**Background**
We build automated transport systems for factories and warehouses, and supply the trucks with them. We need a driverless forklift that moves pallets between floor, conveyors and racks. When automation stops, a person must be able to sit on it and drive it away.

**Goals**
- Carry 2,000 kg at a load centre of 500 mm, and set it on racks up to 2.7 m high.
- Travel at 2.4 m/s on long runs, climb 10% ramps with the load low, and stop laden from full speed within 2.5 m.
- Turn with no part of the tail outside a radius of 2.0 m.
- Correct a pallet's sideways error of 80 mm while standing.
- Work two hours between charges, and charge unattended.
- 300 trucks a year, at a production cost of €55,000 or less.

**Constraints**
- 48 V supply.
- With the forks down: 3.6 m long, 1.4 m wide and 2.3 m high at most. Truck and load together stay under 6 t, for our customers' dock plates.
- Conveyor frames reach the floor, so only the forks may go under or beside a load.
- Forks hang on an ISO 2328 class 2A face and can be set from 500 to 900 mm outside width.
- Our charging stations press two sprung pads against the truck's left flank, one above the other, 92 mm apart. Their middle is 400 mm above the floor, give or take 10 mm. Each pad presses with 150 N; the current is 100 A.
- Indoor use on concrete, 5 to 40 °C, with dust and splashes from floor cleaning.
- ISO 3691-4 for driverless trucks, ISO 22915 for stability, and ISO 6055 for protection overhead.

---

**1. Balance the load behind the axle**
Support legs beside the pallet would save ballast, but they hit the conveyor frames. The truck must be counterbalanced. The fork face stands 400 mm ahead of the drive axle, so the load acts at 900 mm. A truck of 3,350 kg then needs its centre of mass more than 2,000 × 900 / 3,350 = 537 mm behind the axle. The layout gives about 700 mm, an estimate to be confirmed by weighing. The drive motors lie behind the axle, so that the mast can stand close to it.

**2. Three wheel positions, for the turn**
A four-wheel truck with a mean steering lock of 65° turns about a point 1,450 / tan 65° = 676 mm off its centreline, and its tail corner sweeps 2,045 mm. That fails. A central steered pair turning ±90° puts the turning point at the middle of the drive axle, and the tail sweeps 1,755 mm.

**3. Drive the front wheels, each by itself**
Laden, the rear wheels carry only (3,350 × 700 − 2,000 × 900) / 1,450 ≈ 380 kg. At a friction of 0.7 they could pull 2.6 kN. The ramp needs 5,350 × 9.81 × (0.10 + 0.02 rolling) = 6.3 kN, so the front wheels must drive. One motor with a differential loses too: in the tightest turn the wheels run in opposite directions, which it cannot drive.
- Each wheel has a 5 kW motor of 33 Nm, spur gears of 20 and 62 teeth and a bought 9:1 planetary set: 27.9:1 in all. 33 × 27.9 × 0.97 = 890 Nm, or 7.8 kN from both wheels.
- The hub housing reaches into the rim, which keeps the truck narrow. The tyre's mid-plane falls within the width of the outer of two 30210 taper roller bearings.
- A 45 Nm spring-applied brake on each motor gives 2 × 45 × 27.9 / 0.228 = 11 kN. That holds 21%, and stops the truck on the level from 2.7 m/s in 1.8 m once the brakes bite.
- No axle joins the wheels. The belly plate has an ear along each cheek and ties the cheeks against spreading.

**4. Twin steered tyres**
Empty, the rear pair carries 16 kN. Two 114 mm tyres roll round each other, and scrub takes about 0.7 × 16,000 × 0.114 / 4 = 320 Nm. One tyre of double width would take 640 Nm. The motor and its 64:1 head give 145 Nm, and gears of 18 and 72 teeth raise that to 145 × 4 × 0.95 = 550 Nm. The spindle runs in two 30210 bearings, one below and one above a 25.4 mm deck.

**5. Two mast stages under a 2.3 m door**
A single stage for 2.7 m would stand about 3.1 m high. Two nested stages reach 3.0 m, and the truck stays 2,035 mm high. Two 50 mm cylinders push the inner stage and leaf chains double the travel. Payload, carriage and half the inner stage need about 23 kN at the carriage; 1,963 mm² × 14 MPa gives 27 kN.

At full lift the stage rollers stand 332 mm apart. Payload, carriage and inner stage tip about the cylinders' line with 17.7 kNm, so each roller takes 27 kN with the load centred. A rail of S355 channel, 120.65 × 57.15 × 15.9 mm, bends at 8.85 kNm / 98,600 mm³ = 90 MPa. The rollers are the harder case: their contact pressure is about 775 MPa, and more on one side when the load is shifted. S355 will yield locally at first; whether it then settles, a lift endurance test with a shifted load must show. Above about 4 × 355 / √3 = 820 MPa it would not. With the load shifted 100 mm, rollers 292 mm off the middle can take 1.3 times the force on one side, which gives 775 × √1.3 = 880 MPa. So the rails need running faces of harder steel before that test.

Tilt runs from 4° forward to 6° back. Two 63/35 cylinders pull 60 kN at a lever of 420 mm, or 25 kNm. At full height and 4° forward the payload needs 19.6 kN × (0.74 + 3.3 × sin 4°) m = 19 kNm. With carriage and half the inner stage at the same lever, 23 kN needs 22 kNm.

**6. Limits for a raised load**
With 2,000 kg at full height and 4° forward, the truck would be at the point of tipping. More ballast would cure that, but it would be driven on every trip and leave less of the 6 t. Instead the safety controller reads height, tilt and load pressure. Above 1,000 mm with more than half the load it allows 0.1 m/s and 1° of forward tilt, and cuts the valves if a limit is passed.

**7. Steel in an iron shell**
The ballast is two packs of steel slabs bolted to the rear bulkhead, with a cast iron shell round them. A solid iron casting has fewer pieces, but steel is about a tenth denser and the slabs need only cutting, a few threads and welds. Slots let each pack sit up to 7 mm high or low.

**8. Seeing past forks and load**
Two scanners watch the rear corners. Two on the guard's front legs dip 28° and meet the floor about 1 m beyond the tips. A fifth looks level between the mast rails. The floor just ahead of the drive tyres has no level scanner, so the truck travels forks first at only 0.3 m/s and makes long runs counterweight first. Low speed alone does not save a foot there, and the lowered carriage would hide it from a corner scanner. Before release, each drive tyre must get a pressure-sensitive bumper ahead of it, low enough to pass under the carriage, that drops the brakes. It must give way further than the laden truck takes to stop from 0.3 m/s: on the level 0.3² / (2 × 11,000 / 5,350) = 0.022 m, and 30 mm more for each 0.1 s of the brakes' delay. Its travel, its mounting and its room behind the heels of shifted forks still have to be worked out, and the pair adds to the cost.

**9. Power and lines**
A bought 48 V, 400 Ah lithium battery sits over the drive and pump inverters, the fuses and the contactors. The drive and pump motors' cables and the valve block's hoses run under the floor plate. The side shifter's hoses and the carriage's cable run over pulleys on the inner mast. Pump and valve block stand too close for a hose's bend, so a steel pipe joins them.

**10. Cost sets the covers**
An injection mould of, say, €80,000 would add €270 to each truck of the first year. The dash, side panels and rear lid are therefore vacuum formed from ABS, with 3 mm walls and 3° draft.

**Making**
- Frame, mast, carriage and guard: cut plate, sawn bar and bent tube, welded. The mast's pivot holes in the cheeks are finished in line after welding.
- Gear cases in cast iron and hub housings in ductile iron: sand cast, with machined seats and joint faces.
- Hub shafts and steering spindle: turned, with hobbed splines. Drive gears: case-hardened 16MnCr5. Steering gear: C45 with hardened teeth.
- Bought: motors, brakes, planetary sets, bearings, cylinders, pump, valves, forks, wheels, seat, sensors and battery.

**Assembly and service**
1. Weld and paint the frame. Raise each drive unit 40 mm inboard of its place, slide it out onto its cheek, and fit the brakes from below.
2. Fit the steering, hydraulics and inverter plate.
3. Bolt on the slab packs, then the shell.
4. Nest the mast, hang it and pin the tilt cylinders.
5. Add wheels, harnesses, battery, hood, guard, covers and bumpers.
6. Later, brakes come out downward with their drive units in place. A hatch on the right opens to the fuses.

**Check**
The model still lacks the bumpers ahead of the drive tyres and the harder running faces on the mast's rails.
- 2,000 kg at 500 mm, 2.7 m racks: reach met, 3.0 m; the rails need harder running faces for a shifted load, and then a test.
- 2.4 m/s: met counterweight first, 2.7 m/s; rolling then takes 1.05 kN × 2.7 m/s = 2.8 kW of the motors' 10 kW.
- 10% ramp: pull met, 7.8 kN against 6.3 kN; stability on the ramp to be tested.
- Stop in 2.5 m: on the level 1.8 m plus the brakes' delay; to be tested. Missed down a 10% ramp: the slope takes 5.2 of the brakes' 11 kN, and 2.7 m/s needs 3.4 m. The safety controller must hold a lower speed there, which isn't in the program yet.
- Radius 2.0 m: met, 1,755 mm.
- Sideways 80 mm: met, ±100 mm.
- Two hours: 400 Ah / 150 A = 2.7 h; to be tested.
- Size: met, 3,222 × 1,250 × 2,035 mm, or 1,257 mm wide over the wheel covers' screw heads. Under 6 t: met, 5,350 kg.
- 48 V and only forks at the load: met.
- Driver taking over: seat, pedals and steering wheel are fitted; to be tested.
- Fork face: met, class 2A. Spread: met; set evenly, the forks latch at 500, 600, 740, 900 and 1,000 mm. The notches for both ends of the range stand 200 and 400 mm from the fork plate's middle: 2 × 200 + 100 = 500 mm and 2 × 400 + 100 = 900 mm. At 175 and 385 mm they would give 450 and 870 mm, and miss both ends.
- Charging contacts: met, middle at 398 mm, 92 mm apart, with a 125 A fuse. A station at 410 mm presses 12 mm off the middle of bars that reach 19 mm each way. Heating at 100 A under 150 N: to be tested. Unattended docking: to be tested.
- Indoor duty at 5 to 40 °C, dust and splashes: to be tested.
- ISO 22915: estimated at 5.6% upright and 4.2% at 1° forward, against 4%; to be tested. It depends on the tilt limit, and on the centre of mass: about 6 mm less than 700 mm would miss 4%, and call for more ballast or less tilt. The travelling and sideways tests still need their sums.
- ISO 6055: no roof opening exceeds 150 mm both ways; drop test to be done.
- ISO 3691-4: missed until the bumpers ahead of the drive tyres are fitted; after that to be tested, above all at the front corners.
- €55,000: not costed; parts and labour must be priced for 300 trucks a year before release. Cut plate, formed covers and bought gear sets serve it.

design.py (build123d, millimetres) builds the pieces and their assembly, and ends with product, the parts list, where each made piece names the folder of its shop programs. Its other words: bodies: what moves as one, the first standing still; joins: how the copies of a body hold; joints: a tree, each at 0 in the pose drawn; loops: pins that close a linkage; couples: gears, screws, belts and cables; rolls: how it runs on the floor; cables: drawn only; order: each copy with the way it comes from, and how far; show: about six seconds of the product at work; along: threaded on before the wire is fixed; carries: the load of its use; yearly: how many are made in a year; spec: the ratings, loads, sizes and flows of such a product; drives: what moves each axis; tools: tool points with their payload; unit: two parts of one bought reducer or screw; harnesses: wires and cables with their ends, holds and runs, cut to length. Part 1 of 8:

FILE: design.py
"""Driverless three-wheel counterbalanced forklift, 2,000 kg, 48 V.

The origin lies on the floor under the drive axle. The forks point to -x, and the truck's left side is -y.
"""

import math
from functools import cache

from build123d import *


def tan(degrees):
    return math.tan(math.radians(degrees))


def polar(radius, degrees, centre=(0, 0)):
    return centre[0] + radius * math.cos(math.radians(degrees)), centre[1] + radius * math.sin(math.radians(degrees))


def ring_of(count, diameter, first=0, centre=(0, 0)):
    return [polar(diameter / 2, first + 360 * k / count, centre) for k in range(count)]


def grid(us, vs):
    return [(u, v) for u in us for v in vs]


def span(size, middle=0):
    return middle - size / 2, middle + size / 2


def oblong(us, vs, radius=0):
    return [(us[0], vs[0], radius), (us[1], vs[0], radius), (us[1], vs[1], radius), (us[0], vs[1], radius)]


def mirrored(half, across=0):
    """A whole outline from its half; across is the coordinate that changes sign."""
    return [*half, *(tuple(-c if k == across else c for k, c in enumerate(corner)) for corner in half[::-1] if corner[across])]


# ================================================================ sizes

# Stock sheet and plate
T2, T3, T5, T6, T10, T13, T16, T19, T25, T32, T38, T51, T76, T102 = 2.28, 3.04, 4.76, 6.35, 9.53, 12.7, 15.88, 19.05, 25.4, 31.75, 38.1, 50.8, 76.2, 101.6
COVER_WALL, COVER_DRAFT, COVER_GAP, TUBE_WALL = 3, 3, 0.5, 3
EDGE = 0.5
PRESSURE_ANGLE, SPLINE_MODULE, SPLINE_PLAY, SPLINE_BORE = math.radians(20), 1, 0.1, -0.9  # a splined hub is bored this many modules from the pitch circle
UP, DOWN, FRONT, REAR, LEFT, RIGHT = (0, 0, 1), (0, 0, -1), (-1, 0, 0), (1, 0, 0), (0, -1, 0), (0, 1, 0)

# ISO metric screws, by thread size
PITCH = {3: 0.5, 4: 0.7, 5: 0.8, 6: 1, 8: 1.25, 10: 1.5, 12: 1.75, 16: 2, 20: 2.5, 24: 3}
CLEAR = {3: 3.4, 4: 4.5, 5: 5.5, 6: 6.6, 8: 9, 10: 11, 12: 13.5, 16: 17.5}
HEX_HEAD = {5: (8, 3.5), 6: (10, 4), 8: (13, 5.3), 10: (16, 6.4), 12: (18, 7.5), 16: (24, 10), 24: (36, 15)}  # ISO 4017: across flats, height
CAP_HEAD = {3: (5.5, 2.5), 4: (7, 3), 5: (8.5, 4), 6: (10, 5), 8: (13, 6), 10: (16, 8), 12: (18, 10), 16: (24, 14)}  # ISO 4762: diameter, key
BUTTON_HEAD = {5: (9.5, 2.75, 3), 6: (10.5, 3.3, 4), 8: (14, 4.4, 5)}  # ISO 7380: diameter, height, key
BUTTON_FLANGE = {5: 11.8, 6: 13.6, 8: 17.8}  # ISO 7380-2
WASHER_8, WASHER_24 = (8.4, 16, 1.6), (25, 44, 4)  # ISO 7089
NUT_12, NUT_16 = (12, 10.8), (16, 14.8)  # ISO 4032: size, height
SHOULDER_SCREW = {8: (6, 11, 13, 5.5, 4), 12: (10, 16, 18, 9, 6), 25: (20, 27, 36, 16, 12)}  # ISO 7379: thread, its length, head, its height, key
BEARING_30208, BEARING_30210 = (40, 80, 19.75, 18, 16), (50, 90, 21.75, 20, 17)  # ISO 355: bore, outside, width, cone, cup
BEARING_16005, BEARING_16007 = (25, 47, 8), (35, 62, 9)  # ISO 15: bore, outside, width

# Materials and finishes
S235, S355, DC01, C45, CRMO, CASE_STEEL = "mild steel S235", "structural steel S355", "steel DC01", "steel C45", "alloy steel 42CrMo4", "case-hardening steel 16MnCr5"
IRON, DUCTILE, ALU, COPPER, ACETAL, ABS, HDPE, RUBBER, FR4 = "cast iron", "ductile iron", "aluminium 6061-T6", "copper", "acetal (POM)", "ABS", "HDPE", "rubber NBR", "FR4"
ORANGE, GREY, BLACK, SLATE, LIGHT = "#ee4514 paint", "#41444f paint", "#25282e paint", "#666b75 paint", "#8d90a3 paint"

# Wheels and body
WHEELBASE, FRONT_R, REAR_R = 1450, 228, 185
AXLE = (0, FRONT_R)
HALF_WIDTH, BODY_Y, BELLY_Z = 625, 545, 110
WALL_Y = BODY_Y - T19
SEAM_X, SEAM_Z, CREASE_ANGLE = 1310, 640, 14  # the crease rises toward the rear and meets the counterweight's seam here
MAST_Y = 330
CHEEK_OUT = MAST_Y + T51
CHEEK_IN = CHEEK_OUT - T19
BULKHEAD_X, WELL_END = 600, 1190
WELL_START, BULKHEAD_BACK = BULKHEAD_X + T13, WELL_END + T19
WELL_FLOOR_Z = BELLY_Z + T25
PANEL_Y = 505
WELL_Y = PANEL_Y - T5
FRONT_WALL_TOP, REAR_WALL_TOP, FLOOR_Z, STEP_Z = 835, 900, 595, 455
FENDER_TOP, FENDER_NOSE, FENDER_BACK = 505, -160, 302
FENDER = [(FENDER_BACK, BELLY_Z - 10), (FENDER_BACK, FENDER_TOP, FENDER_TOP - FRONT_R), (FENDER_NOSE, FENDER_TOP)]
WHEEL_ARCH = [*FENDER, (FENDER_NOSE, BELLY_Z - 10)]
COVER_Y = HALF_WIDTH - T6
WHEEL_COVER = [(-120, 95, 12), (312, 95, 6), (312, FENDER_TOP, 270), (-120, FENDER_TOP, 6)]
COVER_TAB = 26
COVER_SCREWS = [(-90, FENDER_TOP - T5 - COVER_TAB / 2), (5, FENDER_TOP - T5 - COVER_TAB / 2), (FENDER_BACK - T5 - COVER_TAB / 2, 125), (FENDER_BACK - T5 - COVER_TAB / 2, 205)]
FENDER_SCREWS = grid((-85, -25), ((COVER_Y - CHEEK_OUT) / 2,))
ODOMETER_HOLES = [(-43, FRONT_R), (43, FRONT_R), (0, FRONT_R - 60), (0, FRONT_R + 60)]
# Each odometer rides on its hub in its own bearings. A pin on the wheel cover stands in the fork of its arm and only keeps it from turning, so the cover may be 4 out of place any way
ODOMETER_D, ODOMETER_Z, SLEEVE_FLOOR, TORQUE_PIN, TORQUE_PIN_R = 58, (3, 32), 14, (8, 24), 44
TORQUE_PIN_HOLE = TORQUE_PIN[0] - 0.02
HOOD_WINDOWS = [((20, 250), (655, 765)), ((-430, -135), (655, 765))]
CABLE_WINDOW = ((-345, 120), (150, 385))
CHEEK_GROMMET = (243, 350)
REAR_WINDOWS = [(span(220), (600, 700)), (span(220), (790, 860))]
CROSS_BEAM = (span(T76, 98), (425, 425 + T76))
BELLY_X = 235
# The belly plate ties the cheeks against the wheels' spread: an ear runs along each to the axle's slot, welded on both sides and round its narrow toe
EAR_ROOT_Y, EAR_X, EAR_TOE = 230, (100, 130), 12
DRIVE_SLIDE = 40  # a drive unit rises so far inboard of its place, past the ear, and slides out onto the cheek
HATCH, HATCH_GAP = ((650, 1120), (141, 360)), 1.5  # to the inverters, fuses and board under the battery
HATCH_SCREWS = grid((HATCH[0][0] + 20, HATCH[0][1] - 20), (175, 325))
BATTERY_RAIL_Y, BATTERY_RAIL_Z = 436, 375
BATTERY_BOLTS = grid((740, 1060), (0,))

# Mast pivot and tilt cylinders
PIVOT, TILT_FOOT, TILT_HEAD = (-160, 240), (250, 580), (-140, 665)
TILT_RANGE = [-4, 6]
PIVOT_PIN_D, PIN_D, PIN_GROOVE, PIN_PLAY = 40, 30, 4, 0.035  # with their zinc the pins are g6, in holes finished in line to H7
PIVOT_DOUBLER, PIVOT_LOCK_DEPTH = (74, 130, T16), 10  # the pin ends flush with the doubler, and a screw from its front edge locks it
LUG_R, LUG_LENGTH = 36, 92
TILT_Y, LUG_Y = CHEEK_OUT + T32 / 2, CHEEK_OUT + T32
KEEPER_HOLES = grid((13,), span(36))
AXLE_SLOT, FLANGE_PCD = 166, 204
FLANGE_BOLTS = [polar(FLANGE_PCD / 2, angle, AXLE) for angle in range(0, 181, 45)]

# Steering deck
DECK_Z, DECK_Y, DECK_END = 440, 144, 1567
DECK_TOP = DECK_Z + T25
STEER_BOLT_PCD = 155
BRIDGE_POSTS = grid((1255, 1355), span(190))

# Counterweight
WEIGHT_PLAN = mirrored([(BULKHEAD_BACK, -BODY_Y), (1485, -BODY_Y, 200), (1700, 0, 700)], 1)
WEIGHT_BOTTOM, WEIGHT_WAIST, WEIGHT_TOP, WEIGHT_LEDGE, WEIGHT_TUCK = 135, 490, 770, 20, 22
WAIST_GROOVE, WAIST_SINK = [(1360, 480, 10), (1760, 480), (1760, 592), (1360, 505, 10)], 16
WHEEL_RECESS, STEER_POCKET = (245, 395), (152, 1575)  # half width and height; half width and end
TOW_EYE, EYE_BOLT = (1630, 520), (20, 30, 40, 72, 71)  # its seat in the groove; DIN 580: thread, its length, collar and eye, outside, height
WEIGHT_WALL, WEIGHT_FLOOR, SLAB_Y, SLAB_BOLT_Y = 36, 30, 453, 340
# Each pack of slabs is set on its ledge by a lifting magnet and bolted through slots in the bulkhead. The shell, open to the front, comes over them on two eye bolts with a gap all round
# and is bolted up as it hangs. Jack screws then take the eye bolts' place and are tightened on the packs, however thick their plate was rolled.
SLAB_GAP, SLAB_SLOT, JACK_SCREW = 14, (28, 7), (16, 70)
SLAB_X, SLAB_THICK = BULKHEAD_BACK, (T102, T102, T38, T102, T102, T102)
SLAB_Z = [WEIGHT_TOP - WEIGHT_WALL - SLAB_GAP - sum(SLAB_THICK[k:]) for k in range(len(SLAB_THICK))]
WEIGHT_BOLTS = grid(span(2 * SLAB_BOLT_Y), [SLAB_Z[k] + T102 / 2 for k in (1, 4)])
SHELL_BOLTS, SHELL_EYES, LEDGE_Y = grid(span(2 * (WELL_Y - 3) - WEIGHT_WALL), (200, 520)), grid((1440,), span(800)), 204

# Drive unit: z runs outward along the axle from the cheek's inner face, x toward the motor
DRIVE_MODULE, PINION_TEETH, WHEEL_TEETH, PLANETARY_RATIO, BACKLASH = 2.5, 20, 62, 9, 0.15
MOTOR_X = DRIVE_MODULE * (PINION_TEETH + WHEEL_TEETH) / 2
KEY_6, KEY_8 = (6, 6, 22, 3.5), (8, 7, 45, 4)  # DIN 6885: width, height, length, depth in the shaft
SUN_SPLINE, HUB_SPLINE, STEER_SPLINE = 28, 40, 48  # teeth
FLANGE_Z, CASE_FLOOR_Z, CASE_RIM_Z, GEAR_Z = -22, -34, -76, (-70, -44)
MOTOR_FACE_Z = CASE_RIM_Z - T13
# The planetary set has two stages of 3:1, module 1.5, with suns of 42 teeth in a ring of 84: three planets 12 wide, then six 24 wide, which take 3.5 kN a mesh at 2,000 Nm.
RING_D, RING_PILOT, RING_END, INNER_CUP_Z, OUTER_CUP_Z, HOUSING_END, HUB_FACE_Z = 145, 125, 40, 96, 140, 175, 198
TIGHT, RING_SCREW_Z = 0.035, 31  # housing seats are this much under size, within N7
INNER_CONE_Z, OUTER_CONE_Z = INNER_CUP_Z - BEARING_30210[2], OUTER_CUP_Z + BEARING_30210[2]
HUB_HOUSING = ((FLANGE_Z, (236, 0), (AXLE_SLOT - 0.2, 56), (120, HOUSING_END)), (FLANGE_Z, (RING_D - TIGHT, RING_END), (90 - TIGHT, INNER_CUP_Z), (80, OUTER_CUP_Z), (90 - TIGHT, HOUSING_END)))
HUB_SPLINE_Z = (23, 49)
HUB_SHAFT = (HUB_SPLINE_Z[0], (SPLINE_MODULE * (HUB_SPLINE + 2), HUB_SPLINE_Z[1]), (37.4, 61), (45, 72), (42.5, 76), (50, OUTER_CONE_Z), (62, 164), (70, 178), (188, HUB_FACE_Z), (100, 210))
HUB_THREAD = (45, 1.5, 61, 72)  # size, pitch, from, to
CASE_R, CASE_ROOM_R, CASE_NOSE_R, CASE_NOSE_ROOM_R, CASE_DRAFT = 104, 84, 56, 34, 1.5
CASE_SCREWS, OIL_PLUGS = ring_of(8, CASE_R + CASE_ROOM_R, 22.5)[1:-1], grid((-8,), span(144))  # joint faces and threads of the oil room take anaerobic sealant
PLATE_SCREWS = [*(polar(94, angle) for angle in (55, 105, 155, -155, -105, -55)), *(polar(45, angle, (MOTOR_X, 0)) for angle in (-50, 50))]
PLATE_DOWELS, DOWEL, BEARING_RELIEF = [polar((CASE_R + CASE_ROOM_R) / 2, angle) for angle in (-80, 80)], (6, 20), (40, 9)
DOWEL_SLIP, DOWEL_OUT = 6.02, 8  # the dowels are shut in between two blind holes
MOTOR_D, MOTOR_LENGTH, MOTOR_FLANGE, MOTOR_PILOT, MOTOR_SHAFT, SUN_SHAFT = 176, 185, 180, 60, 22, 30
MOTOR_BOLTS = grid(span(150), span(150))
BRAKE_D, BRAKE_LENGTH, BRAKE_SCREWS = 165, 67, ring_of(3, 145, 270)
RELEASE_RISE, RELEASE_REACH, RELEASE_Z = 30, 190, -40  # the hand release levers point rearward and up, under the floor plate
MOTOR_TERMINALS = grid((0,), (-65, -100, -135))
MOTOR_TERMINAL_TOP = 112
PINION = ((GEAR_Z[0] - 1, (DRIVE_MODULE * (PINION_TEETH + 2), GEAR_Z[1] + 1)), (GEAR_Z[0] - 1, (MOTOR_SHAFT, GEAR_Z[1] + 1)))
GEAR_WHEEL = ((GEAR_Z[0], (DRIVE_MODULE * (WHEEL_TEETH + 2), GEAR_Z[1])), (GEAR_Z[0], (SPLINE_MODULE * (SUN_SPLINE + 2 * SPLINE_BORE), GEAR_Z[1])))
FRONT_TYRE_Z, FRONT_RIM_R, WHEEL_DISC, WHEEL_BOLTS, TREAD_LUGS = span(202, 144), 127, 10, ring_of(5, 150), 24  # ETRTO 200/50-10: the rounded sidewalls stand 200 apart

# Steering
STEER_RANGE = [-90, 90]
STEER_MODULE, STEER_PINION_TEETH, STEER_WHEEL_TEETH = 3, 18, 72
STEER_MOTOR_X = WHEELBASE - STEER_MODULE * (STEER_PINION_TEETH + STEER_WHEEL_TEETH) / 2
KNUCKLE_TOP, STEER_SEAL_Z, LOWER_CUP_Z, UPPER_CUP_Z, STEER_BARREL_D = 376, 400, 435, 490, 120
LOWER_CONE_Z, UPPER_CONE_Z = LOWER_CUP_Z - BEARING_30210[2], UPPER_CUP_Z + BEARING_30210[2]
STEER_GEAR_Z, SPINDLE_TOP, BRIDGE_Z, STEER_SHAFT = (518, 548), 564, 575, 25
# The gears' centre distance is fixed by fits: housing and posts in the deck, posts, motor and angle sensor in the bridge. Each plate's holes are finished in one set-up.
POST_SPIGOT, POST_LENGTH, STEER_MOTOR_PILOT, ANGLE_SENSOR_PILOT, SPIGOT_PLAY, BARREL_PLAY = 14, BRIDGE_Z - DECK_TOP, 80, 36, 0.03, 0.16
BRIDGE_POST_THREADS = [(12, PITCH[12], -40, -24), (12, PITCH[12], POST_LENGTH + 12, POST_LENGTH + 27)]
BRIDGE_POST = (-40, (12, -24), (9.5, -21), (POST_SPIGOT - SPIGOT_PLAY, 0), (36, POST_LENGTH), (POST_SPIGOT - SPIGOT_PLAY, POST_LENGTH + 9), (9.5, POST_LENGTH + 12), (12, POST_LENGTH + 27))
STEER_SPLINE_Z = (523, 546)
SPINDLE_SOCKET = (25, 40)  # diameter and depth in the knuckle
SPINDLE = (KNUCKLE_TOP - SPINDLE_SOCKET[1] + 4, (SPINDLE_SOCKET[0] - 0.04, KNUCKLE_TOP), (112, 397), (70, 411), (62, LOWER_CONE_Z), (49.97, 511), (45.4, STEER_SPLINE_Z[0]), (49.97, STEER_SPLINE_Z[1]), (42.5, 550), (45, SPINDLE_TOP))
SPINDLE_THREAD = (45, 1.5, 550, SPINDLE_TOP)
STOP_R, STOP_BEYOND = 78, 2  # the heads of two screws in the gear meet the stop so many degrees past each end of the range
STOP_SCREWS = [polar(STOP_R, 180 + side * (STEER_RANGE[1] + STOP_BEYOND + math.degrees(math.asin((T25 + CAP_HEAD[16][0]) / 2 / STOP_R)))) for side in (-1, 1)]
STEER_HOUSING = ((STEER_SEAL_Z, (STEER_BARREL_D, DECK_Z - 20), (186, DECK_Z), (STEER_BARREL_D - BARREL_PLAY, 508)), (STEER_SEAL_Z, (90 - TIGHT, LOWER_CUP_Z), (80, UPPER_CUP_Z), (90 - TIGHT, 508)))
STEER_GEAR = ((UPPER_CONE_Z, (64, STEER_GEAR_Z[0]), (STEER_MODULE * (STEER_WHEEL_TEETH + 2), STEER_GEAR_Z[1])), (UPPER_CONE_Z, (SPLINE_MODULE * (STEER_SPLINE + 2 * SPLINE_BORE), STEER_GEAR_Z[1])))
STEER_PINION_Z = (497, STEER_GEAR_Z[1] + 1)
STEER_PINION = ((STEER_PINION_Z[0], (44, STEER_GEAR_Z[0] - 1), (STEER_MODULE * (STEER_PINION_TEETH + 2), STEER_PINION_Z[1])), (STEER_PINION_Z[0], (STEER_SHAFT, STEER_PINION_Z[1])))
STEER_MOTOR_BOLTS, ANGLE_SENSOR_HOLES = grid(span(100), span(100)), grid((0,), span(56))

# Rear wheels: z runs outward from the spindle
REAR_INNER_CONE_Z, REAR_OUTER_CUP_Z, REAR_HUB_Z, REAR_FACE_Z = 40, 85, (29, 122), 90
REAR_INNER_CUP_Z, REAR_OUTER_CONE_Z = REAR_INNER_CONE_Z + BEARING_30208[2], REAR_OUTER_CUP_Z + BEARING_30208[2]
REAR_AXLE = (-118, (35, -107), (32.5, -103), (40, -T51 / 2), (42.06, T51 / 2), (40, 103), (32.5, 107), (35, 118))
REAR_AXLE_SEAT, REAR_AXLE_THREADS = 42, [(35, 1.5, -118, -107), (35, 1.5, 107, 118)]
REAR_HUB = ((REAR_HUB_Z[0], (104, REAR_FACE_Z - 16), (162, REAR_FACE_Z), (104, REAR_HUB_Z[1])), (REAR_HUB_Z[0], (80 - TIGHT, REAR_INNER_CUP_Z), (70, REAR_OUTER_CUP_Z), (80 - TIGHT, REAR_HUB_Z[1])))
SEAL_SLEEVE = ((T51 / 2, (60, REAR_INNER_CONE_Z)), (T51 / 2, (40.05, REAR_INNER_CONE_Z)))
REAR_TYRE_Z, REAR_RIM_R, REAR_DISC, REAR_BOLTS = (35, 149), 102, 8, ring_of(5, 134)

# Mast
LIFT, RAISED = 3000, 30  # the forks stand this far off the floor
CHANNEL = (120.65, 57.15, 15.875)
MAST_FRONT, MAST_TOP, OUTER_Z, INNER_Z, INNER_Y = -235, 1935, (60, 1845), (75, 1965), 270
MAST_BACK, MAST_X = MAST_FRONT + CHANNEL[0], MAST_FRONT + CHANNEL[0] / 2
BAND_Y = MAST_Y + T16
TIE_X, TIE_Z, FOOT_TIE_Z, INNER_TIE_Z = -24, (400, 1515), OUTER_Z[0], 135
FOOT_BAND = [(MAST_FRONT + 5, FOOT_TIE_Z, 15), (TIE_X - 10, FOOT_TIE_Z), (TIE_X - 10, 98), (-98, 120, 110), (-125, 190, 6), (MAST_FRONT + 5, 190, 15)]  # its back clears the drive unit's flange
HEAD_TOP, HEAD_STUB_D = 1960, 76  # the head rollers stand as high as the inner mast's top allows
HEAD_PLATE = [(MAST_FRONT + 5, 1745, 20), (-150, 1745, 30), (80, 1860, 25), (80, MAST_TOP, 25), (-105, MAST_TOP, 60), (-160, HEAD_TOP, 40), (MAST_FRONT + 5, HEAD_TOP, 20)]
HEAD_TIE, LIFTING_EYE = (48, 1866), (-77, 1895)
MAST_PAD = ((MAST_FRONT + 5, -80), (722, 970))
RAM_X, RAM_Y, RAM_D, RAM_ROD, RAM_LENGTH = -62, 230, 60, 40, 1680
HOSE_Y = 10  # off centre, so that both sheave pins can be drawn inward past the pulleys' bracket
BRACKET_Y = HOSE_Y - 20 - T16
TIE_BOLTS = grid((-RAM_Y, *span(44, HOSE_Y), RAM_Y), (TIE_Z[1] + T38,))
CARRIAGE_Y, SHEAVE_R, SHEAVE_Z, SHEAVE_GAP = 210, 57, 1850, 37
CHAIN_PLATE, SHEAVE_GROOVE = 18, 29  # ISO 4347 LH1234 (BL634): a tread of five pitches or more, and 1.05 x the pins' 27.4 between the flanges
CHAIN_Y = CARRIAGE_Y - T32 - (TIE_X - RAM_X)
SHEAVE_X, CHAIN_FRONT = RAM_X - SHEAVE_R, RAM_X - 2 * SHEAVE_R
CROSSHEAD_Z, RAM_Z = INNER_Z[1] - T38, FOOT_TIE_Z + T51
ANCHOR_Z = (TIE_Z[1] + 45, 180)  # undersides of the chains' anchor lugs on mast and carriage
ANCHOR_TAKE_UP, ANCHOR_TAIL, ANCHOR_HEAD, SPLIT_PIN, SPLIT_PIN_Z = 35, -45, 30, (4, 16), -38  # the two ends together take up 3.5% of a chain
ANCHOR_NECK = T25 + NUT_16[1] + ANCHOR_TAKE_UP
# Rollers are picked from sizes 0.5 apart to suit the rails; a thrust pad in each stub is screwed out until it has 0.2 of play to the web.
INNER_ROLLER_Z, ROLLER_D, ROLLER_Z, CARRIAGE_TOP = 105, 88.4, (3, 43), 465
TRACK, TRACK_Z = (CHANNEL[2], CHANNEL[1] - CHANNEL[2]), (360, INNER_Z[1])  # the outward flange of the inner rail's J section, as a welded bar
TRACK_X = MAST_BACK - CHANNEL[2] - 1.5 - TRACK[0]
HEAD_ROLLER = (TRACK_X - 0.1 - ROLLER_D / 2, HEAD_TOP - HEAD_STUB_D / 2)
CARRIAGE_ROLLER_Z = (118, INNER_Z[1] - T13 - (LIFT - RAISED + ROLLER_D) / 2)  # the upper rollers meet their stops at full lift
STUB_D, STUB_CLIP_Z, STUB_END, STUB_WELD = 40, 31, 37, 8
ROLLER_STUB, CARRIAGE_STUB = ((STUB_WELD - round(wall), (STUB_D - 0.15, 0), (50, ROLLER_Z[0]), (STUB_D, STUB_CLIP_Z), (37.5, STUB_CLIP_Z + 1.85), (STUB_D, STUB_END)) for wall in (CHANNEL[2], T32))
HEAD_STUB_HOLE, HEAD_STUB_SCREWS = 46, ring_of(3, 62)
HEAD_STUB = (-2 * T16 - 6, (HEAD_STUB_D, -2 * T16), (HEAD_STUB_HOLE - 0.1, ROLLER_Z[0]), (STUB_D - SPIGOT_PLAY, STUB_CLIP_Z), (STUB_D - 5, STUB_END))  # it slides into its roller, which is shut in between the shoulder and the inner rail's web
THRUST_PAD = (-6, (16, 40), (32, MAST_Y - CHANNEL[2] - INNER_Y - 0.2))
PIVOT_BOSS = ((0, (69, 31)), (0, (44, 31)))
PIVOT_PIN, CLEVIS_PIN = (-66, (PIVOT_PIN_D - PIN_PLAY, 0)), (-69, (PIN_D - PIN_PLAY, 0), (PIN_D - 2 * PIN_GROOVE, 5), (PIN_D - PIN_PLAY, 10))
HEIGHT_ENCODER, HEIGHT_BOX, HEIGHT_HOLES = (-128, 805), (90, 160, 70), grid((-15,), span(84))
INCLINOMETER_HOLES = grid((0,), span(84))
# The height switch on the lower tie sees the inner mast's vane only while the forks are below the creep height, so a broken lead reads as raised
CREEP_LIFT, HEIGHT_SWITCH, HEIGHT_SWITCH_BOX, HEIGHT_SWITCH_HOLES = 500, (130, 420), (40, 40, 56), grid(span(24), (0,))
WIRE_X, WIRE_Y = -96, -385  # the encoder's wire is 1,055 out with the forks down, and 2,555 at full lift
WIRE_ARM_SCREWS = grid((WIRE_X,), (-255, -195))
CABLE_STAY, CABLE_STAY_Y, CABLE_STAY_Z = (9.525, T19), -68, (420, 1570)

# Carriage and side shifter; the fork plate is ISO 2328 class 2A: 407 high, lip 16, 76 above the forks' underside
FORK_FACE, FORK_LENGTH, FORK_WIDTH, FORK_THICK, FORK_Y, FORK_TOP = -400, 1040, 100, 40, 320, 540
FORK_BACK, FORK_TIP = FORK_FACE + FORK_THICK, FORK_FACE - FORK_LENGTH
FORK_PLATE_Z, FORK_PLATE_Y = (RAISED + 76, RAISED + 76 + 407), 500
SHIFT, SHIFT_Z = 100, sum(FORK_PLATE_Z) / 2
BACKING_X, BACKING_PITCH = (FORK_BACK + T16, FORK_BACK + T16 + T32), 297
PAD, HOOK_Y, HOOK_BEVEL, HOOK_PLAY, CARRIER_PITCH, CARRIER_Y = 8, 180, 14, 1.5, 197, 480  # the upper hooks carry; the lower ones hang clear by the play
CARRIER_X = (BACKING_X[1] + PAD + 0.3, BACKING_X[1] + PAD + 0.3 + T32)
PAD_X, PAD_Z = (BACKING_X[1], CARRIER_X[1] + 0.3 + PAD), (CARRIER_PITCH / 2 + T76 / 2 - 25, CARRIER_PITCH / 2 + T76 / 2 + PAD)
PAD_CHAMFER = 2
JAW, STIFFENER_X, STIFFENER_Z = 30, (CARRIER_X[1], CARRIER_X[1] + 69.85), 394
CABLE_POST_D, CABLE_POST_X, CABLE_POST_Y, CABLE_POST_TOP = T19, -266, CARRIAGE_Y - T32 / 2, 1055
CABLE_POST = [(44, 0, CARRIAGE_TOP), (44, 0, 520, 50), (0, 0, 610, 50), (0, 0, CABLE_POST_TOP, 50), (0, -140, CABLE_POST_TOP, 50), (0, -140, CABLE_POST_TOP - 85)]
CABLE_PULLEY_R, CABLE_PULLEY_Z, CABLE_ANCHOR_Z, CABLE_END = 51.5, SHEAVE_Z - 45, 215, (-12, (14, 0), (16, T10), (22, 16), (13, 50))
LATCH_THREAD, LATCH_LENGTH, LATCH_PIN, LATCH_TRAVEL = (16, 1.5), 26, 8, 8
SHIFT_X, SHIFT_PIN_Y, SHIFT_EYE, SHIFT_GAP, SHIFT_PIN, SHIFT_PORTS = -306, 252.5, 30, 30.5, (25, 40), 51
SHIFT_SINK, SHIFT_BOSS_TOP = SHIFT_PIN[1] - SHIFT_GAP, SHIFT_X - SHIFT_GAP / 2 - BACKING_X[0]
SHIFT_BOSS = ((-15, (40, 0), (56, SHIFT_BOSS_TOP)), (-15, (17.5, SHIFT_BOSS_TOP - SHIFT_SINK), (SHIFT_PIN[0], SHIFT_BOSS_TOP)))
FORK_STOP_Y, FORK_NOTCHES = 125, (200, 250, FORK_Y, 400, 450)
BACKREST_X, BACKREST_Z, BACKREST_BEAM_Z = (-378, -308), (116, 740), 582
BACKREST_SCREW = (-150, 722)
BACKREST_BOLTS = grid((sum(BACKING_X) / 2,), [z for middle in span(BACKING_PITCH, SHIFT_Z) for z in span(40, middle)])
END_PLATE_BOLTS = grid((sum(CARRIER_X) / 2,), [z for middle in span(CARRIER_PITCH, SHIFT_Z) for z in span(40, middle)])
TIP_THICK, TIP_TAPER, TIP_HOUSING, TIP_SCREWS = 24, 440, 190, grid(span(64), (RAISED + FORK_THICK - 12,))
CONDUIT_D, CONDUIT_WALL, CONDUIT_Z = 12.7, 1.2, RAISED + FORK_THICK - 9
CONDUIT = [(FORK_TIP + 2, 0, CONDUIT_Z), (FORK_FACE + FORK_THICK / 2, 0, CONDUIT_Z, 26), (FORK_FACE + FORK_THICK / 2, 0, 200)]  # under the blade's top, and up behind the shank's face
FLAP_PIVOT, FLAP_LENGTH, FLAP_SWING = (FORK_FACE + 6, 285), 210, 18  # a pallet presses the flap back until it is flush with the shank
SWITCH_WIDTH, SWITCH_Z, SWITCH_HOLES = 18, (10, 80), grid((11,), (25, 65))
CONDUIT_Y, CLIP_X, CLIP_REACH = FORK_Y - FORK_WIDTH / 2 - CONDUIT_D / 2 - 1, (-960, -560), 17

# Overhead guard
GUARD_Y, GUARD_TOP, GUARD_END, LEG_FOOT, LEG_LEAN, LEG_BEND = 485, 1990, 1200, (80, 672), 14, 250
LEG, POST = (63.5, T38, T6), (57.15, T38, T6)  # depth, width, wall
GUARD_IN, GUARD_OUT, RAIL_Z = GUARD_Y - T38 / 2, GUARD_Y + T38 / 2, GUARD_TOP - LEG[0] / 2
GUARD_BOW = [(LEG_FOOT[0], 0, LEG_FOOT[1]), (LEG_FOOT[0] + (RAIL_Z - LEG_FOOT[1]) * math.tan(math.radians(LEG_LEAN)), 0, RAIL_Z, LEG_BEND), (GUARD_END, 0, RAIL_Z)]
POST_X = 1272
REAR_POST = [(POST_X, 0, WEIGHT_TOP + T13), (POST_X, 0, 1440, 2200), (1115, 0, 1917)]
POST_FOOT_HOLES, LEG_FOOT_HOLES = grid((-26, 26), (45,)), grid((62, 115), (0,))
FOOT_Y, FOOT_BACK = span(58, GUARD_Y), 320
ROOF_Z, ROOF_BARS, ROOF_BEAM_X, SLAT_PITCH = (1915, 1985), (380, 735, 920), 1084, 140  # ISO 6055: no opening is over 150 both ways
INNER_SLATS, OUTER_SLATS = (*span(SLAT_PITCH), *span(3 * SLAT_PITCH)), span(5 * SLAT_PITCH)
CROWN_Z, CROWN_Y = (ROOF_Z[1], ROOF_Z[1] + T25), 250  # over the seat the grid is shallow and arched, 975 above the unloaded cushion
ROOF_Y = GUARD_IN - T6
HANDLE_D, HANDLE = 22.225, [(LEG[0] / 2, 0, 690), (125, 0, 690, 45), (125, 0, 970, 45), (LEG[0] / 2, 0, 970)]
LAMP_HEIGHT, LAMP_HOLES = 995, grid((0,), (-42, -72))  # along the leg
PROJECTOR_X = 1020
GREEN_LAMP = (1165, 1945)
ROOF_BOX_X, ROOF_BOX_Y, ROOF_BOX_Z = (ROOF_BEAM_X + T76 + T10, 1365), 400, (1848, 1982)
ROOF_BOX_SCREWS, ROOF_LID_SCREWS = grid(span(748), (1875, 1915)), grid((1210, 1325), span(2 * (ROOF_BOX_Y - T3 - COVER_TAB / 2)))
LASER_X, LASER_ARM_Z, LASER_ARM_SCREWS = 1640, 1925, grid(span(60), (1869, 1899))
DISPLAY_CENTRE, DISPLAY_TURN, DISPLAY_HOLES = (610, 355, 1722), 45, grid(span(75), span(75))  # VESA 75

# Cowl and dash: x and z lean with the guard's legs
COWL_FACE, COWL_TOP, COWL_SCREWS = -LEG[0] / 2, 378, grid(span(2 * GUARD_Y), (60, 200, 340))
DASH = [(COWL_FACE, 52), (105, 60, 28), (105, 170, 110), (178, 262, 60), (178, 362, 45), (COWL_FACE, 374)]
DASH_Y, DASH_POSTS = 460, grid((-370, 0, 370), (106,))
DASH_POST = DASH[1][0] - COVER_WALL - COWL_FACE
SHELF_Y, SHELF_SCREWS, SHELF_Z = (-105, 190), grid(span(70), (305, 345)), COWL_TOP + 18
COLUMN_X, COLUMN_LEAN, COLUMN_LENGTH, COLUMN_D, COLUMN_HOLES = 100, 12, 190, T102, grid((0,), span(76))
LEAD_HOLE, DASH_INLET, DASH_OUTLETS = 22, (-15, -150), [(COLUMN_X, SHELF_Y[0]), (75, 180)]  # under column and instrument
DASH_STOP, DASH_STOP_DEPTH, BUTTON_HOLE = (300, 300), 47, 22.5  # IEC 60947-5-1
WHEEL_SENSOR_HEIGHT, STEERING_WHEEL_D = 70, 330
FLOOR = [(72, 684), (395, FLOOR_Z, 8 + T6), (BULKHEAD_X - 10, FLOOR_Z)]
FLOOR_SCREW_X, FLOOR_Y, PEDAL_Y, PEDAL_HOLES, PEDAL_PIVOT = (440, 560), (352, 392), (-110, 70), grid((-60,), span(104)), (0, 22)
PEDAL_TRAVEL, PEDAL_LEAD, MAT_THICK, MAT_CORNER = 18, (-60, 0), 4, 12

# Hood and covers
HOOD_TOP, HOOD_Y, HOOD_HINGE, HOOD_OPEN = 944, 497, (1183, 922), 80  # with the hood up and the left panel and well wall off, the battery is lifted 200 and swung out sideways
HOOD = [(1186, HOOD_TOP), (930, HOOD_TOP, 1500), (BULKHEAD_X - 1 - T3, 868, 28), (BULKHEAD_X - 1 - T3, 785)]
HOOD_BEAM_ANGLES = (-12, -2)  # round the hood's arch; two beams lead the loads of seat and belt into the ribs
HOOD_LATCH, RIB_Y, SPRING_TOP, SPRING_FOOT = (-60, 808), 449, (1001, 902), (1120, 594)
HOOD_BOLT_THREAD, HOOD_BOLT_LENGTH, HOOD_BOLT_PIN, HOOD_BOLT_TRAVEL, LATCH_HOLE = (20, 1.5), 33, 12, 15, 14  # the pin goes right through the bulkhead, where a switch sees its tip
LATCH_BOSS, HOOD_SWITCH_BOX, HOOD_SWITCH_HOLES = (0, (40, 31)), (64, 30, 14), grid(span(48), (0,))
HOOD_SWITCH_FACE, LATCH_RELIEF = (18, 2), (25, 4)  # diameter and depth; the relief keeps the bulkhead's steel out of the switch's range
HOOD_HANDLE, HOOD_HANDLE_Y = [(HOOD[2][0] - 28, 665), (HOOD[2][0], 775, 10), (HOOD[2][0], 820)], -110
SIDE_PANEL_Y, SIDE_PANEL_X, SIDE_PANEL_EDGE = (PANEL_Y + COVER_GAP, BODY_Y - 5), (590, SEAM_X), 22
SIDE_RECESS = [(985, 672, 18), (1215, 745, 22), (1215, 850, 22), (1075, 850, 60)]
PANEL_SCREWS, WELL_SCREW_Z = [(650, 555), (985, 640), (1175, 692)], (650, 810)
WELL_SCREWS = grid((BULKHEAD_X + T13 / 2, WELL_END + T19 / 2), WELL_SCREW_Z)
SKIRT_INSET, SKIRT_START, LID_Z = 9, SEAM_X + 4, (900, 950)
TAB_HOLES, TAB_SIZE = grid((-32,), span(36)), (46, 66)
REAR_DECK_SCREWS = grid(span(600), (878,))
TAIL_LAMP_Z = 850

# Seat
SEAT_Y, SEAT_Z, SEAT_HOLES = -90, 954, grid((770, 1055), span(510))
SEAT_HOLLOW = (56, 450)  # height and radius of the cushion's dish
BELT_ANCHOR, BELT_LEAN = (1015, 40), 38  # both ends of the lap belt lean forward from their anchors on the seat's frame
SEAT_LEAD, SEAT_SOCKET = (1160, 30), (1152, 120, 95)

# Bumper
BUMPER_Z, BUMPER_TUBE, BUMPER_EDGE, BUMPER_X, BUMPER_JOINT = 114, (T51, T25, TUBE_WALL), 14, 318, 1140
BUMPER_Y, BUMPER_TOP = HALF_WIDTH - BUMPER_EDGE - T51 / 2, BUMPER_Z + T25 / 2
BUMPER_PLAN = mirrored([(BUMPER_JOINT + 3, -HALF_WIDTH), (1640, -HALF_WIDTH, 200), (1784, 0, 1100)], 1)
BRACKET_X, BRACKET_WIDTH, BRACKET_HOLES = (445, 990, 1255), 70, grid(span(44), (218, 160))
BUMPER_BOLTS = [(x + u, z) for x in BRACKET_X for u, z in BRACKET_HOLES]
HATCH_NOTCH = (span(BRACKET_WIDTH + 20, BRACKET_X[1]), BRACKET_HOLES[0][1] + 24)  # the hatch comes off past the bumper's bracket
HATCH_OUTLINE = oblong(*HATCH, 20)
HATCH_OUTLINE[1:1] = [(HATCH_NOTCH[0][k], z, 20) for k, z in ((0, HATCH[1][0]), (0, HATCH_NOTCH[1]), (1, HATCH_NOTCH[1]), (1, HATCH[1][0]))]
SPLICE_HOLES, STAY_Y, STAY_HOLES = grid(span(64, BUMPER_JOINT), span(22)), 340, grid((135, 170), (0,))
SCANNER_X, SCANNER_Y, SCANNER_TOP, SCANNER_HOLES = 1538, 535, 256, grid(span(60), (0,))
FOOT_SCANNER, HANGER_Y = (-42, 236), 24  # it hangs level from the cross beam and looks ahead between the rails, 150 above the floor
LEG_SCANNER, LEG_SCANNER_Y, LEG_SCANNER_DIP = (205, 1495), 415, 28  # their planes pass over lowered forks and meet the floor a metre beyond the tips
WING_SCREWS = (915, 975)  # along the leg
SIDE_GROMMET, GROMMET_HOLE = (1170, 272), 22

# Charging contact
CHARGE_CENTRE, CHARGE_BLOCK, CONTACT, CONTACT_PITCH, CONTACT_SINK = (1055, 398), (340, 190, 20), (240, T38, T13), 92, 10
SLEEVE_HOLE, SLEEVE_FLANGE = 18, 3
CONTACT_SLEEVE = (CONTACT_SINK - CHARGE_BLOCK[2], (SLEEVE_HOLE - 0.3, 0), (24, SLEEVE_FLANGE))
CHARGE_CHAMFER, POCKET_R, CONTACT_POCKETS = 5, 5, [(span(CONTACT[0] + 10), span(CONTACT[1] + 0.5, y)) for y in span(CONTACT_PITCH)]
CHARGE_SCREWS, CONTACT_SCREWS, DOCK_SENSORS = grid(span(200), (0,)), grid(span(100), span(CONTACT_PITCH)), grid((990, 1115), (278,))
FACE_SCREWS = grid((-105, 0, 105), span(CONTACT_PITCH))

# Hydraulics
BELLY_TOP, VALVE_Z = BELLY_Z + T13, 490
PUMP_FEET, PUMP_HEIGHT, PUMP_TERMINALS = grid(span(216), (-260, -90)), 100, grid((0,), (-150, -115, -80))
PUMP_BOLTS = grid(span(106.4), (PUMP_HEIGHT,))  # SAE A two-bolt flange, pilot 82.55
VALVE_HOLES = grid(span(84), span(160))
PUMP_PORTS, PUMP_PORT_Z, VALVE_PORTS, VALVE_FACE = grid(span(44), (35,)), PUMP_HEIGHT + 66, grid((-35, 20), (29,)), 55  # pressure first
PORT_THREAD, PIPE, PIPE_BEND = (18, 1.5), (15.875, 2.1), 40  # ISO 6149 ports; SAE J525 tube 5/8 x 0.083, 250 bar, in SAE J514 flareless fittings
UNION_SEAT, UNION_LENGTH, ELBOW_HEIGHT, ELBOW_SEAT, ELBOW_LENGTH, RETURN_RISE = 14, 30, 32, 21, 37, 14
TANK, TANK_WALL, TANK_MOUTH = (270, 205, 400), 5, (54, (-85, 0))
STRAP_Y, STRAP_WIDTH, STRAP_THICK, STRAP_SINK = 60, T25, 2, 4
STRAP_HOLES = grid(span(322), (STRAP_Y,))
STRAP = mirrored([(STRAP_HOLES[0][0] - 12, 0), (-TANK[0] / 2, 0, 4 + STRAP_THICK), (-TANK[0] / 2, TANK[2] - STRAP_SINK, 4)])

# Electrics under the battery
HEAT_PLATE, HEAT_PLATE_BOLTS = ((630, 1150), span(750)), grid((650, 1130), span(710))
HEAT_PLATE_TOP = WELL_FLOOR_Z + T10
INVERTER_X, INVERTER_Y, INVERTER, INVERTER_HOLES = 775, (-235, -5, 225), (155, 212, 55), grid(span(135), span(192))
BUS_THICK, TAP_THICK, TAP_POST, TAP_TOP = 9.525, 3, (34, 0), 22
POST_TOP, PHASE_POSTS, BUS_X = 72, grid((-55,), (-60, -20, 20)), (10, 55)
BUS_POSTS, MINUS_TAPS, PLUS_TAPS = grid(BUS_X, (-20,)), (-300, 10, 100, 250), (115, 180)  # the heavy minus lugs lie beyond the plus bar's ends and point away from it
SWITCH_TOP, LINK_PITCH, LINK_THICK = POST_TOP + BUS_THICK, 76, 6.35
CONTACTOR_HOLES, CONTACTOR_POSTS, FUSE_POSTS = grid((0,), span(84)), grid(span(44), (0,)), grid(span(62), (0,))
MODULE_HOLES, JUNCTION_HOLES, JUNCTION_PORTS, CAMERA_HOLES, COMPUTER_HOLES = grid((0,), span(164)), grid(span(150), (10,)), range(-65, 66, 26), grid(span(140), (0,)), grid(span(116), span(236))
BOARD, BOARD_HOLES, BOARD_LIFT = (110, 190, 1.6), grid(span(100), (-90, 0, 90)), 10
FAN_SIZE, FAN_HOOD, FAN_HOLES = 92, 32, grid(span(82.5), span(82.5))
BATTERY, BATTERY_Z = ((650, 1130), span(830), 410), BATTERY_RAIL_Z + T25
BATTERY_PLUG = (1080, 180, 432)
ROOF_GROMMET_HOLE, CLINCH_STANDOFF = 32, (3, 4.2, 12)

# Sockets of the bought units: the middle of the foot, and the way the plug comes out
SOCKET_D, SOCKET_HIGH, MOUNT_HIGH = 16, 8, 5
SOCKETS = {
    "Drive motor": [((0, MOTOR_D / 2, -172), RIGHT)],
    "Pump motor": [((0, -285, PUMP_HEIGHT + 95), UP)],
    "Steering motor": [((0, 78, 215), RIGHT), ((60, 0, 215), REAR)],
    "Odometer": [((0, ODOMETER_D / 2 - 1, 22), RIGHT)],
    "Height switch": [((0, HEIGHT_SWITCH_BOX[1] / 2, 22), RIGHT)],
    "Valve block": [((55, -72, 29), REAR), ((0, -78, 58), UP)],
    "Inverter": [*[((-22, y, INVERTER[2]), UP) for y in (70, -70, 0)], ((INVERTER[0] / 2 - 3, 23, 34), REAR)],
    "Contactor": [((-10, y, SWITCH_TOP - 12), UP) for y in (26, -26)],
    "Precharge relay": [((0, y, 50), UP) for y in (18, -16)],
    "Converter": [((x, y, 45), UP) for x, y in (*grid((0,), (-50, 50, 17, -16)), (28, 34))],
    "Steering drive": [((20, -73, 28), LEFT), *[((x, y, 45), UP) for x, y in ((-20, -30), (-20, 35), (45, -30))]],
    "Safety controller": [*[((x, y, 40), UP) for x, y in grid((-20, 30, 76, -62), (35, -5, -45))[:-1]], *[((x, 73, 24), RIGHT) for x in (-35, 30, 68)]],
    "Navigation computer": [((x, -108, 32), LEFT) for x in (-35, 0, 35)],
    "Navigation laser": [((-52, 0, 20), FRONT)],
    "Display": [((145, 80, 26), REAR)],
    "Scanner": [((-48, 0, -32), FRONT)],
    "Battery": [((1085, -40, BATTERY_PLUG[2]), RIGHT)],
}


# ================================================================ features that many pieces use

WAY = {"x": Vector(1, 0, 0), "y": Vector(0, 1, 0), "z": Vector(0, 0, 1)}
CUT = Mode.SUBTRACT


def spot(axis, at, u, v):
    """A point on the plane square to that axis: u and v are the other two coordinates, in the order x, y, z."""
    return Vector({"x": (at, u, v), "y": (u, at, v), "z": (u, v, at)}[axis])

def centre_line(corners, closed=False):
    """Lines and tangent arcs through corners (x, y, z, radius)."""
    points, runs, edges = [Vector(c[:3]) for c in corners], [], []
    for k, (corner, p) in enumerate(zip(corners, points)):
        if len(corner) < 4 or not corner[3]:
            runs.append([p])
            continue
        back, on = (points[k - 1] - p).normalized(), (points[(k + 1) % len(points)] - p).normalized()
        half, r = math.acos(back.dot(on)) / 2, corner[3]
        runs.append([p + back * (r / math.tan(half)), p + (back + on).normalized() * (r / math.sin(half) - r), p + on * (r / math.tan(half))])
    for k, run in enumerate(runs):
        following = runs[(k + 1) % len(runs)][0]
        if len(run) == 3:
            edges.append(Edge.make_three_point_arc(*run))
        if (closed or k < len(runs) - 1) and (following - run[-1]).length > 1e-6:
            edges.append(Edge.make_line(run[-1], following))
    return Wire(edges)


def sketch(axis, at, corners):
    """A closed outline of corners (u, v, radius) on the plane square to that axis."""
    with BuildSketch({"x": Plane.YZ.offset(at), "y": Plane.XZ.offset(-at), "z": Plane.XY.offset(at)}[axis], mode=Mode.PRIVATE) as outline:
        make_face(centre_line([(c[0], c[1], 0, *c[2:]) for c in corners], closed=True).edges())
    return outline.sketch


def prism(axis, start, end, corners, mode=Mode.ADD):
    extrude(sketch(axis, start, corners), end - start, dir=WAY[axis], mode=mode)


def block(xs, ys, zs, radius=0, mode=Mode.ADD):
    prism("z", *zs, oblong(xs, ys, radius), mode)


def seats(axis, at, centres, way=1):
    """Places whose z points along the axis (way -1: against it)."""
    return [Location(Plane(spot(axis, at, *c), WAY["y" if axis == "x" else "x"], WAY[axis] * way)) for c in centres]


def boss(axis, start, end, diameter, centres=((0, 0),), mode=Mode.ADD):
    with Locations(*seats(axis, (start + end) / 2, centres)):
        Cylinder(diameter / 2, abs(end - start), mode=mode)


def drill(axis, start, end, diameter, centres=((0, 0),)):
    boss(axis, start, end, diameter, centres, CUT)


def tap(axis, face, depth, size, centres=((0, 0),)):
    """Blind tapped holes, drilled three pitches deeper; a negative depth goes against the axis."""
    core, deep = round(size - PITCH[size] + 0.01, 1) / 2, abs(depth) + 3 * PITCH[size]
    hole = Solid.revolve(sketch("y", 0, [(0, 0), (size / 2, 0), (size / 2, abs(depth)), (core, abs(depth)), (core, deep), (0, deep + 0.6 * core)]).face(), 360, Axis.Z)
    with Locations(*seats(axis, face, centres, math.copysign(1, depth))):
        add(hole, mode=CUT)


def ream(axis, face, depth, size, centres=((0, 0),)):
    """Blind fitting holes that end in the drill's point; a negative depth goes against the axis."""
    hole = Solid.revolve(sketch("y", 0, [(0, 0), (size / 2, 0), (size / 2, abs(depth)), (0.49 * size, abs(depth)), (0, abs(depth) + 0.295 * size)]).face(), 360, Axis.Z)
    with Locations(*seats(axis, face, centres, math.copysign(1, depth))):
        add(hole, mode=CUT)


def hexagon(start, end, across_flats, mode=Mode.ADD):
    prism("z", start, end, ring_of(6, across_flats / math.cos(math.pi / 6)), mode)


def shifted(corners, by, closed=False):
    """The line that runs parallel on the left of these corners, with its radii."""
    points, out = [Vector(c[:2]) for c in corners], []
    for k, p in enumerate(points):
        come = (p - points[k - 1] if closed or k else points[1] - p).normalized()
        go = (points[(k + 1) % len(points)] - p).normalized() if closed or k < len(points) - 1 else come
        q, radius = p + Vector(-come.Y - go.Y, come.X + go.X) * (by / (1 + come.dot(go))), (*corners[k], 0)[2]
        out.append((q.X, q.Y, radius and radius - by * math.copysign(1, come.cross(go).Z)))
    return out


def folded(axis, start, end, face, thickness):
    """Bent sheet: face is the line of one side, and the metal lies on its left."""
    prism(axis, start, end, [*face, *shifted(face, thickness)[::-1]])


def contour(steps, bore=False, edge=EDGE):
    """The (radius, z) line of steps (start, (diameter, end), ...), with lead-in chamfers; grooves keep square edges."""
    sign, line = -1 if bore else 1, []
    radii, ends = [-sign * 1e3, *(d / 2 for d, _ in steps[1:]), -sign * 1e3], [steps[0], *(z for _, z in steps[1:])]
    groove = lambda k: 0 < k < len(radii) - 1 and sign * radii[k] < min(sign * radii[k - 1], sign * radii[k + 1])
    for k in range(1, len(radii) - 1):
        r, proud = radii[k], [sign * (radii[k] - radii[j]) > edge and not groove(j) for j in (k - 1, k + 1)]
        line += [(r - sign * edge, ends[k - 1]), (r, ends[k - 1] + edge)] if proud[0] else [(r, ends[k - 1])]
        line += [(r, ends[k] - edge), (r - sign * edge, ends[k])] if proud[1] else [(r, ends[k])]
    return line


def spin(corners, mode=Mode.ADD):
    revolve(sketch("y", 0, corners), Axis.Z, mode=mode)


def turned(outside, bore=None, edge=EDGE):
    inner = contour(bore, True, edge) if bore else [(0, outside[0]), (0, outside[-1][1])]
    spin([*contour(outside, False, edge), *inner[::-1]])


def slot(axis, start, end, width, travel, centres):
    """Upright slots in which a bolt can stand so far either side of the middle."""
    for u, v in centres:
        prism(axis, start, end, oblong(span(width, u), span(width + 2 * travel, v), width / 2), CUT)


def keyseat(shaft, key, middle):
    """DIN 6885 seat on the +x side of a shaft along z; key is width, height, length and depth in the shaft."""
    prism("x", shaft / 2 - key[3], shaft, oblong(span(key[0]), span(key[2], middle), key[0] / 2), CUT)


def keyway_top(shaft, key):
    return shaft / 2 - key[3] + key[1] + 0.3


def keyway(shaft, key, zs):
    block((0, keyway_top(shaft, key)), span(key[0]), zs, mode=CUT)


def gap_angle(module, count, backlash, radius):
    """Half the angle between two involute teeth at that radius."""
    pitch, involute = module * count / 2, lambda a: math.tan(a) - a
    return math.degrees(math.pi / 2 / count + backlash / 2 / pitch - involute(PRESSURE_ANGLE) + involute(math.acos(min(pitch * math.cos(PRESSURE_ANGLE) / radius, 1))))


def spline_d(count, modules):
    """The diameter that lies so many modules outside a spline's pitch circle."""
    return SPLINE_MODULE * (count + 2 * modules)


def spline_hole(count):
    """The outline of the broached hole for a splined shaft, which has the play."""
    radii = [spline_d(count, modules) / 2 for modules in (-1, 0, 1.15)]
    return [polar(r, 360 * k / count + side * (180 / count - gap_angle(SPLINE_MODULE, count, 0, r))) for k in range(count) for side in (-1, 1) for r in radii[::-side]]


def spline(count, zs):
    teeth(SPLINE_MODULE, count, zs, SPLINE_PLAY)


def teeth(module, count, zs, backlash):
    """Cuts the gaps of an involute gear, with a tooth on +x."""
    pitch, half_gap = module * count / 2, lambda r: gap_angle(module, count, backlash, r)
    base, root, tip = pitch * math.cos(PRESSURE_ANGLE), pitch - 1.25 * module, pitch + module + 0.2
    low, middle = max(base, root), 180 / count
    with BuildSketch(Plane.XY.offset(zs[0]), mode=Mode.PRIVATE) as gap:
        with BuildLine():
            for side in (-1, 1):
                ThreePointArc(*(polar(r, middle + side * half_gap(r)) for r in (low, (low + tip) / 2, tip)))
                if low > root:
                    Line(*(polar(r, middle + side * half_gap(r)) for r in (root, low)))
            for r in (root, tip):
                Line(polar(r, middle - half_gap(r)), polar(r, middle + half_gap(r))) if r == root else ThreePointArc(*(polar(r, middle + side * half_gap(r)) for side in (-1, 0, 1)))
        make_face()
    extrude([gap.sketch.face().rotate(Axis.Z, 360 * k / count) for k in range(count)], zs[1] - zs[0], dir=WAY["z"], mode=CUT)


def box_tube(axis, start, end, us, vs, wall):
    prism(axis, start, end, oblong(us, vs, 2 * wall))
    prism(axis, start, end, shifted(oblong(us, vs, 2 * wall), wall, True), CUT)


def bent_tube(corners, wall, width, height=None):
    """Rod, round or rectangular tube along corners (x, y, z, radius); width lies in the plane of the bends."""
    a, b, c = (Vector(corner[:3]) for corner in corners[:3])
    with BuildSketch(Plane(a, (b - a).cross(c - b).cross(b - a), b - a), mode=Mode.PRIVATE) as section:
        if height:
            RectangleRounded(width, height, 2 * wall)
            RectangleRounded(width - 2 * wall, height - 2 * wall, wall, mode=CUT)
        else:
            Circle(width / 2)
            if wall:
                Circle(width / 2 - wall, mode=CUT)
    sweep(section.sketch, centre_line(corners))


def round_ends(part, axis, radius, ends=(0, -1)):
    """Rounds the edges of the first and the last face along an axis."""
    faces = part.faces().filter_by(Axis((0, 0, 0), WAY[axis])).sort_by(Axis((0, 0, 0), WAY[axis]))
    fillet([edge for k in ends for edge in faces[k].outer_wire().edges()], radius)


def sharp_edges(part):
    normals = lambda edge: [face.normal_at(edge @ 0.5) for face in part.faces() if any(map(edge.is_same, face.edges()))]
    return [edge for edge in part.edges() if Vector.dot(*normals(edge)) < 0.8]


def both(inner, thickness, x=0, z=0):
    """Left and right place of a plate that is built from y = 0 to its thickness."""
    return [Pos(x, -inner - thickness, z), Pos(x, inner, z)]


def pair(y, x=0, z=0):
    return [Pos(x, -y, z), Pos(x, y, z)]


def flanks(y, centres, way=1):
    """Left and right places whose z points outward (way -1: inward)."""
    return seats("y", -y, centres, -way) + seats("y", y, centres, way)


def within(outer, inner):
    return [a * b for a in outer for b in inner]


def on_top(places, height, centres):
    return within(places, seats("z", height, centres))


def under(axis, places, centres=((0, 0),)):
    """Where the holes of units at these places fall on the plate that carries them."""
    return [tuple(c for name, c in zip("xyz", at.position) if name != axis) for at in on_top(places, 0, centres)]


def made(folder, material, finish, **more):
    return {"folder": folder, "material": material, "finish": finish, **more}
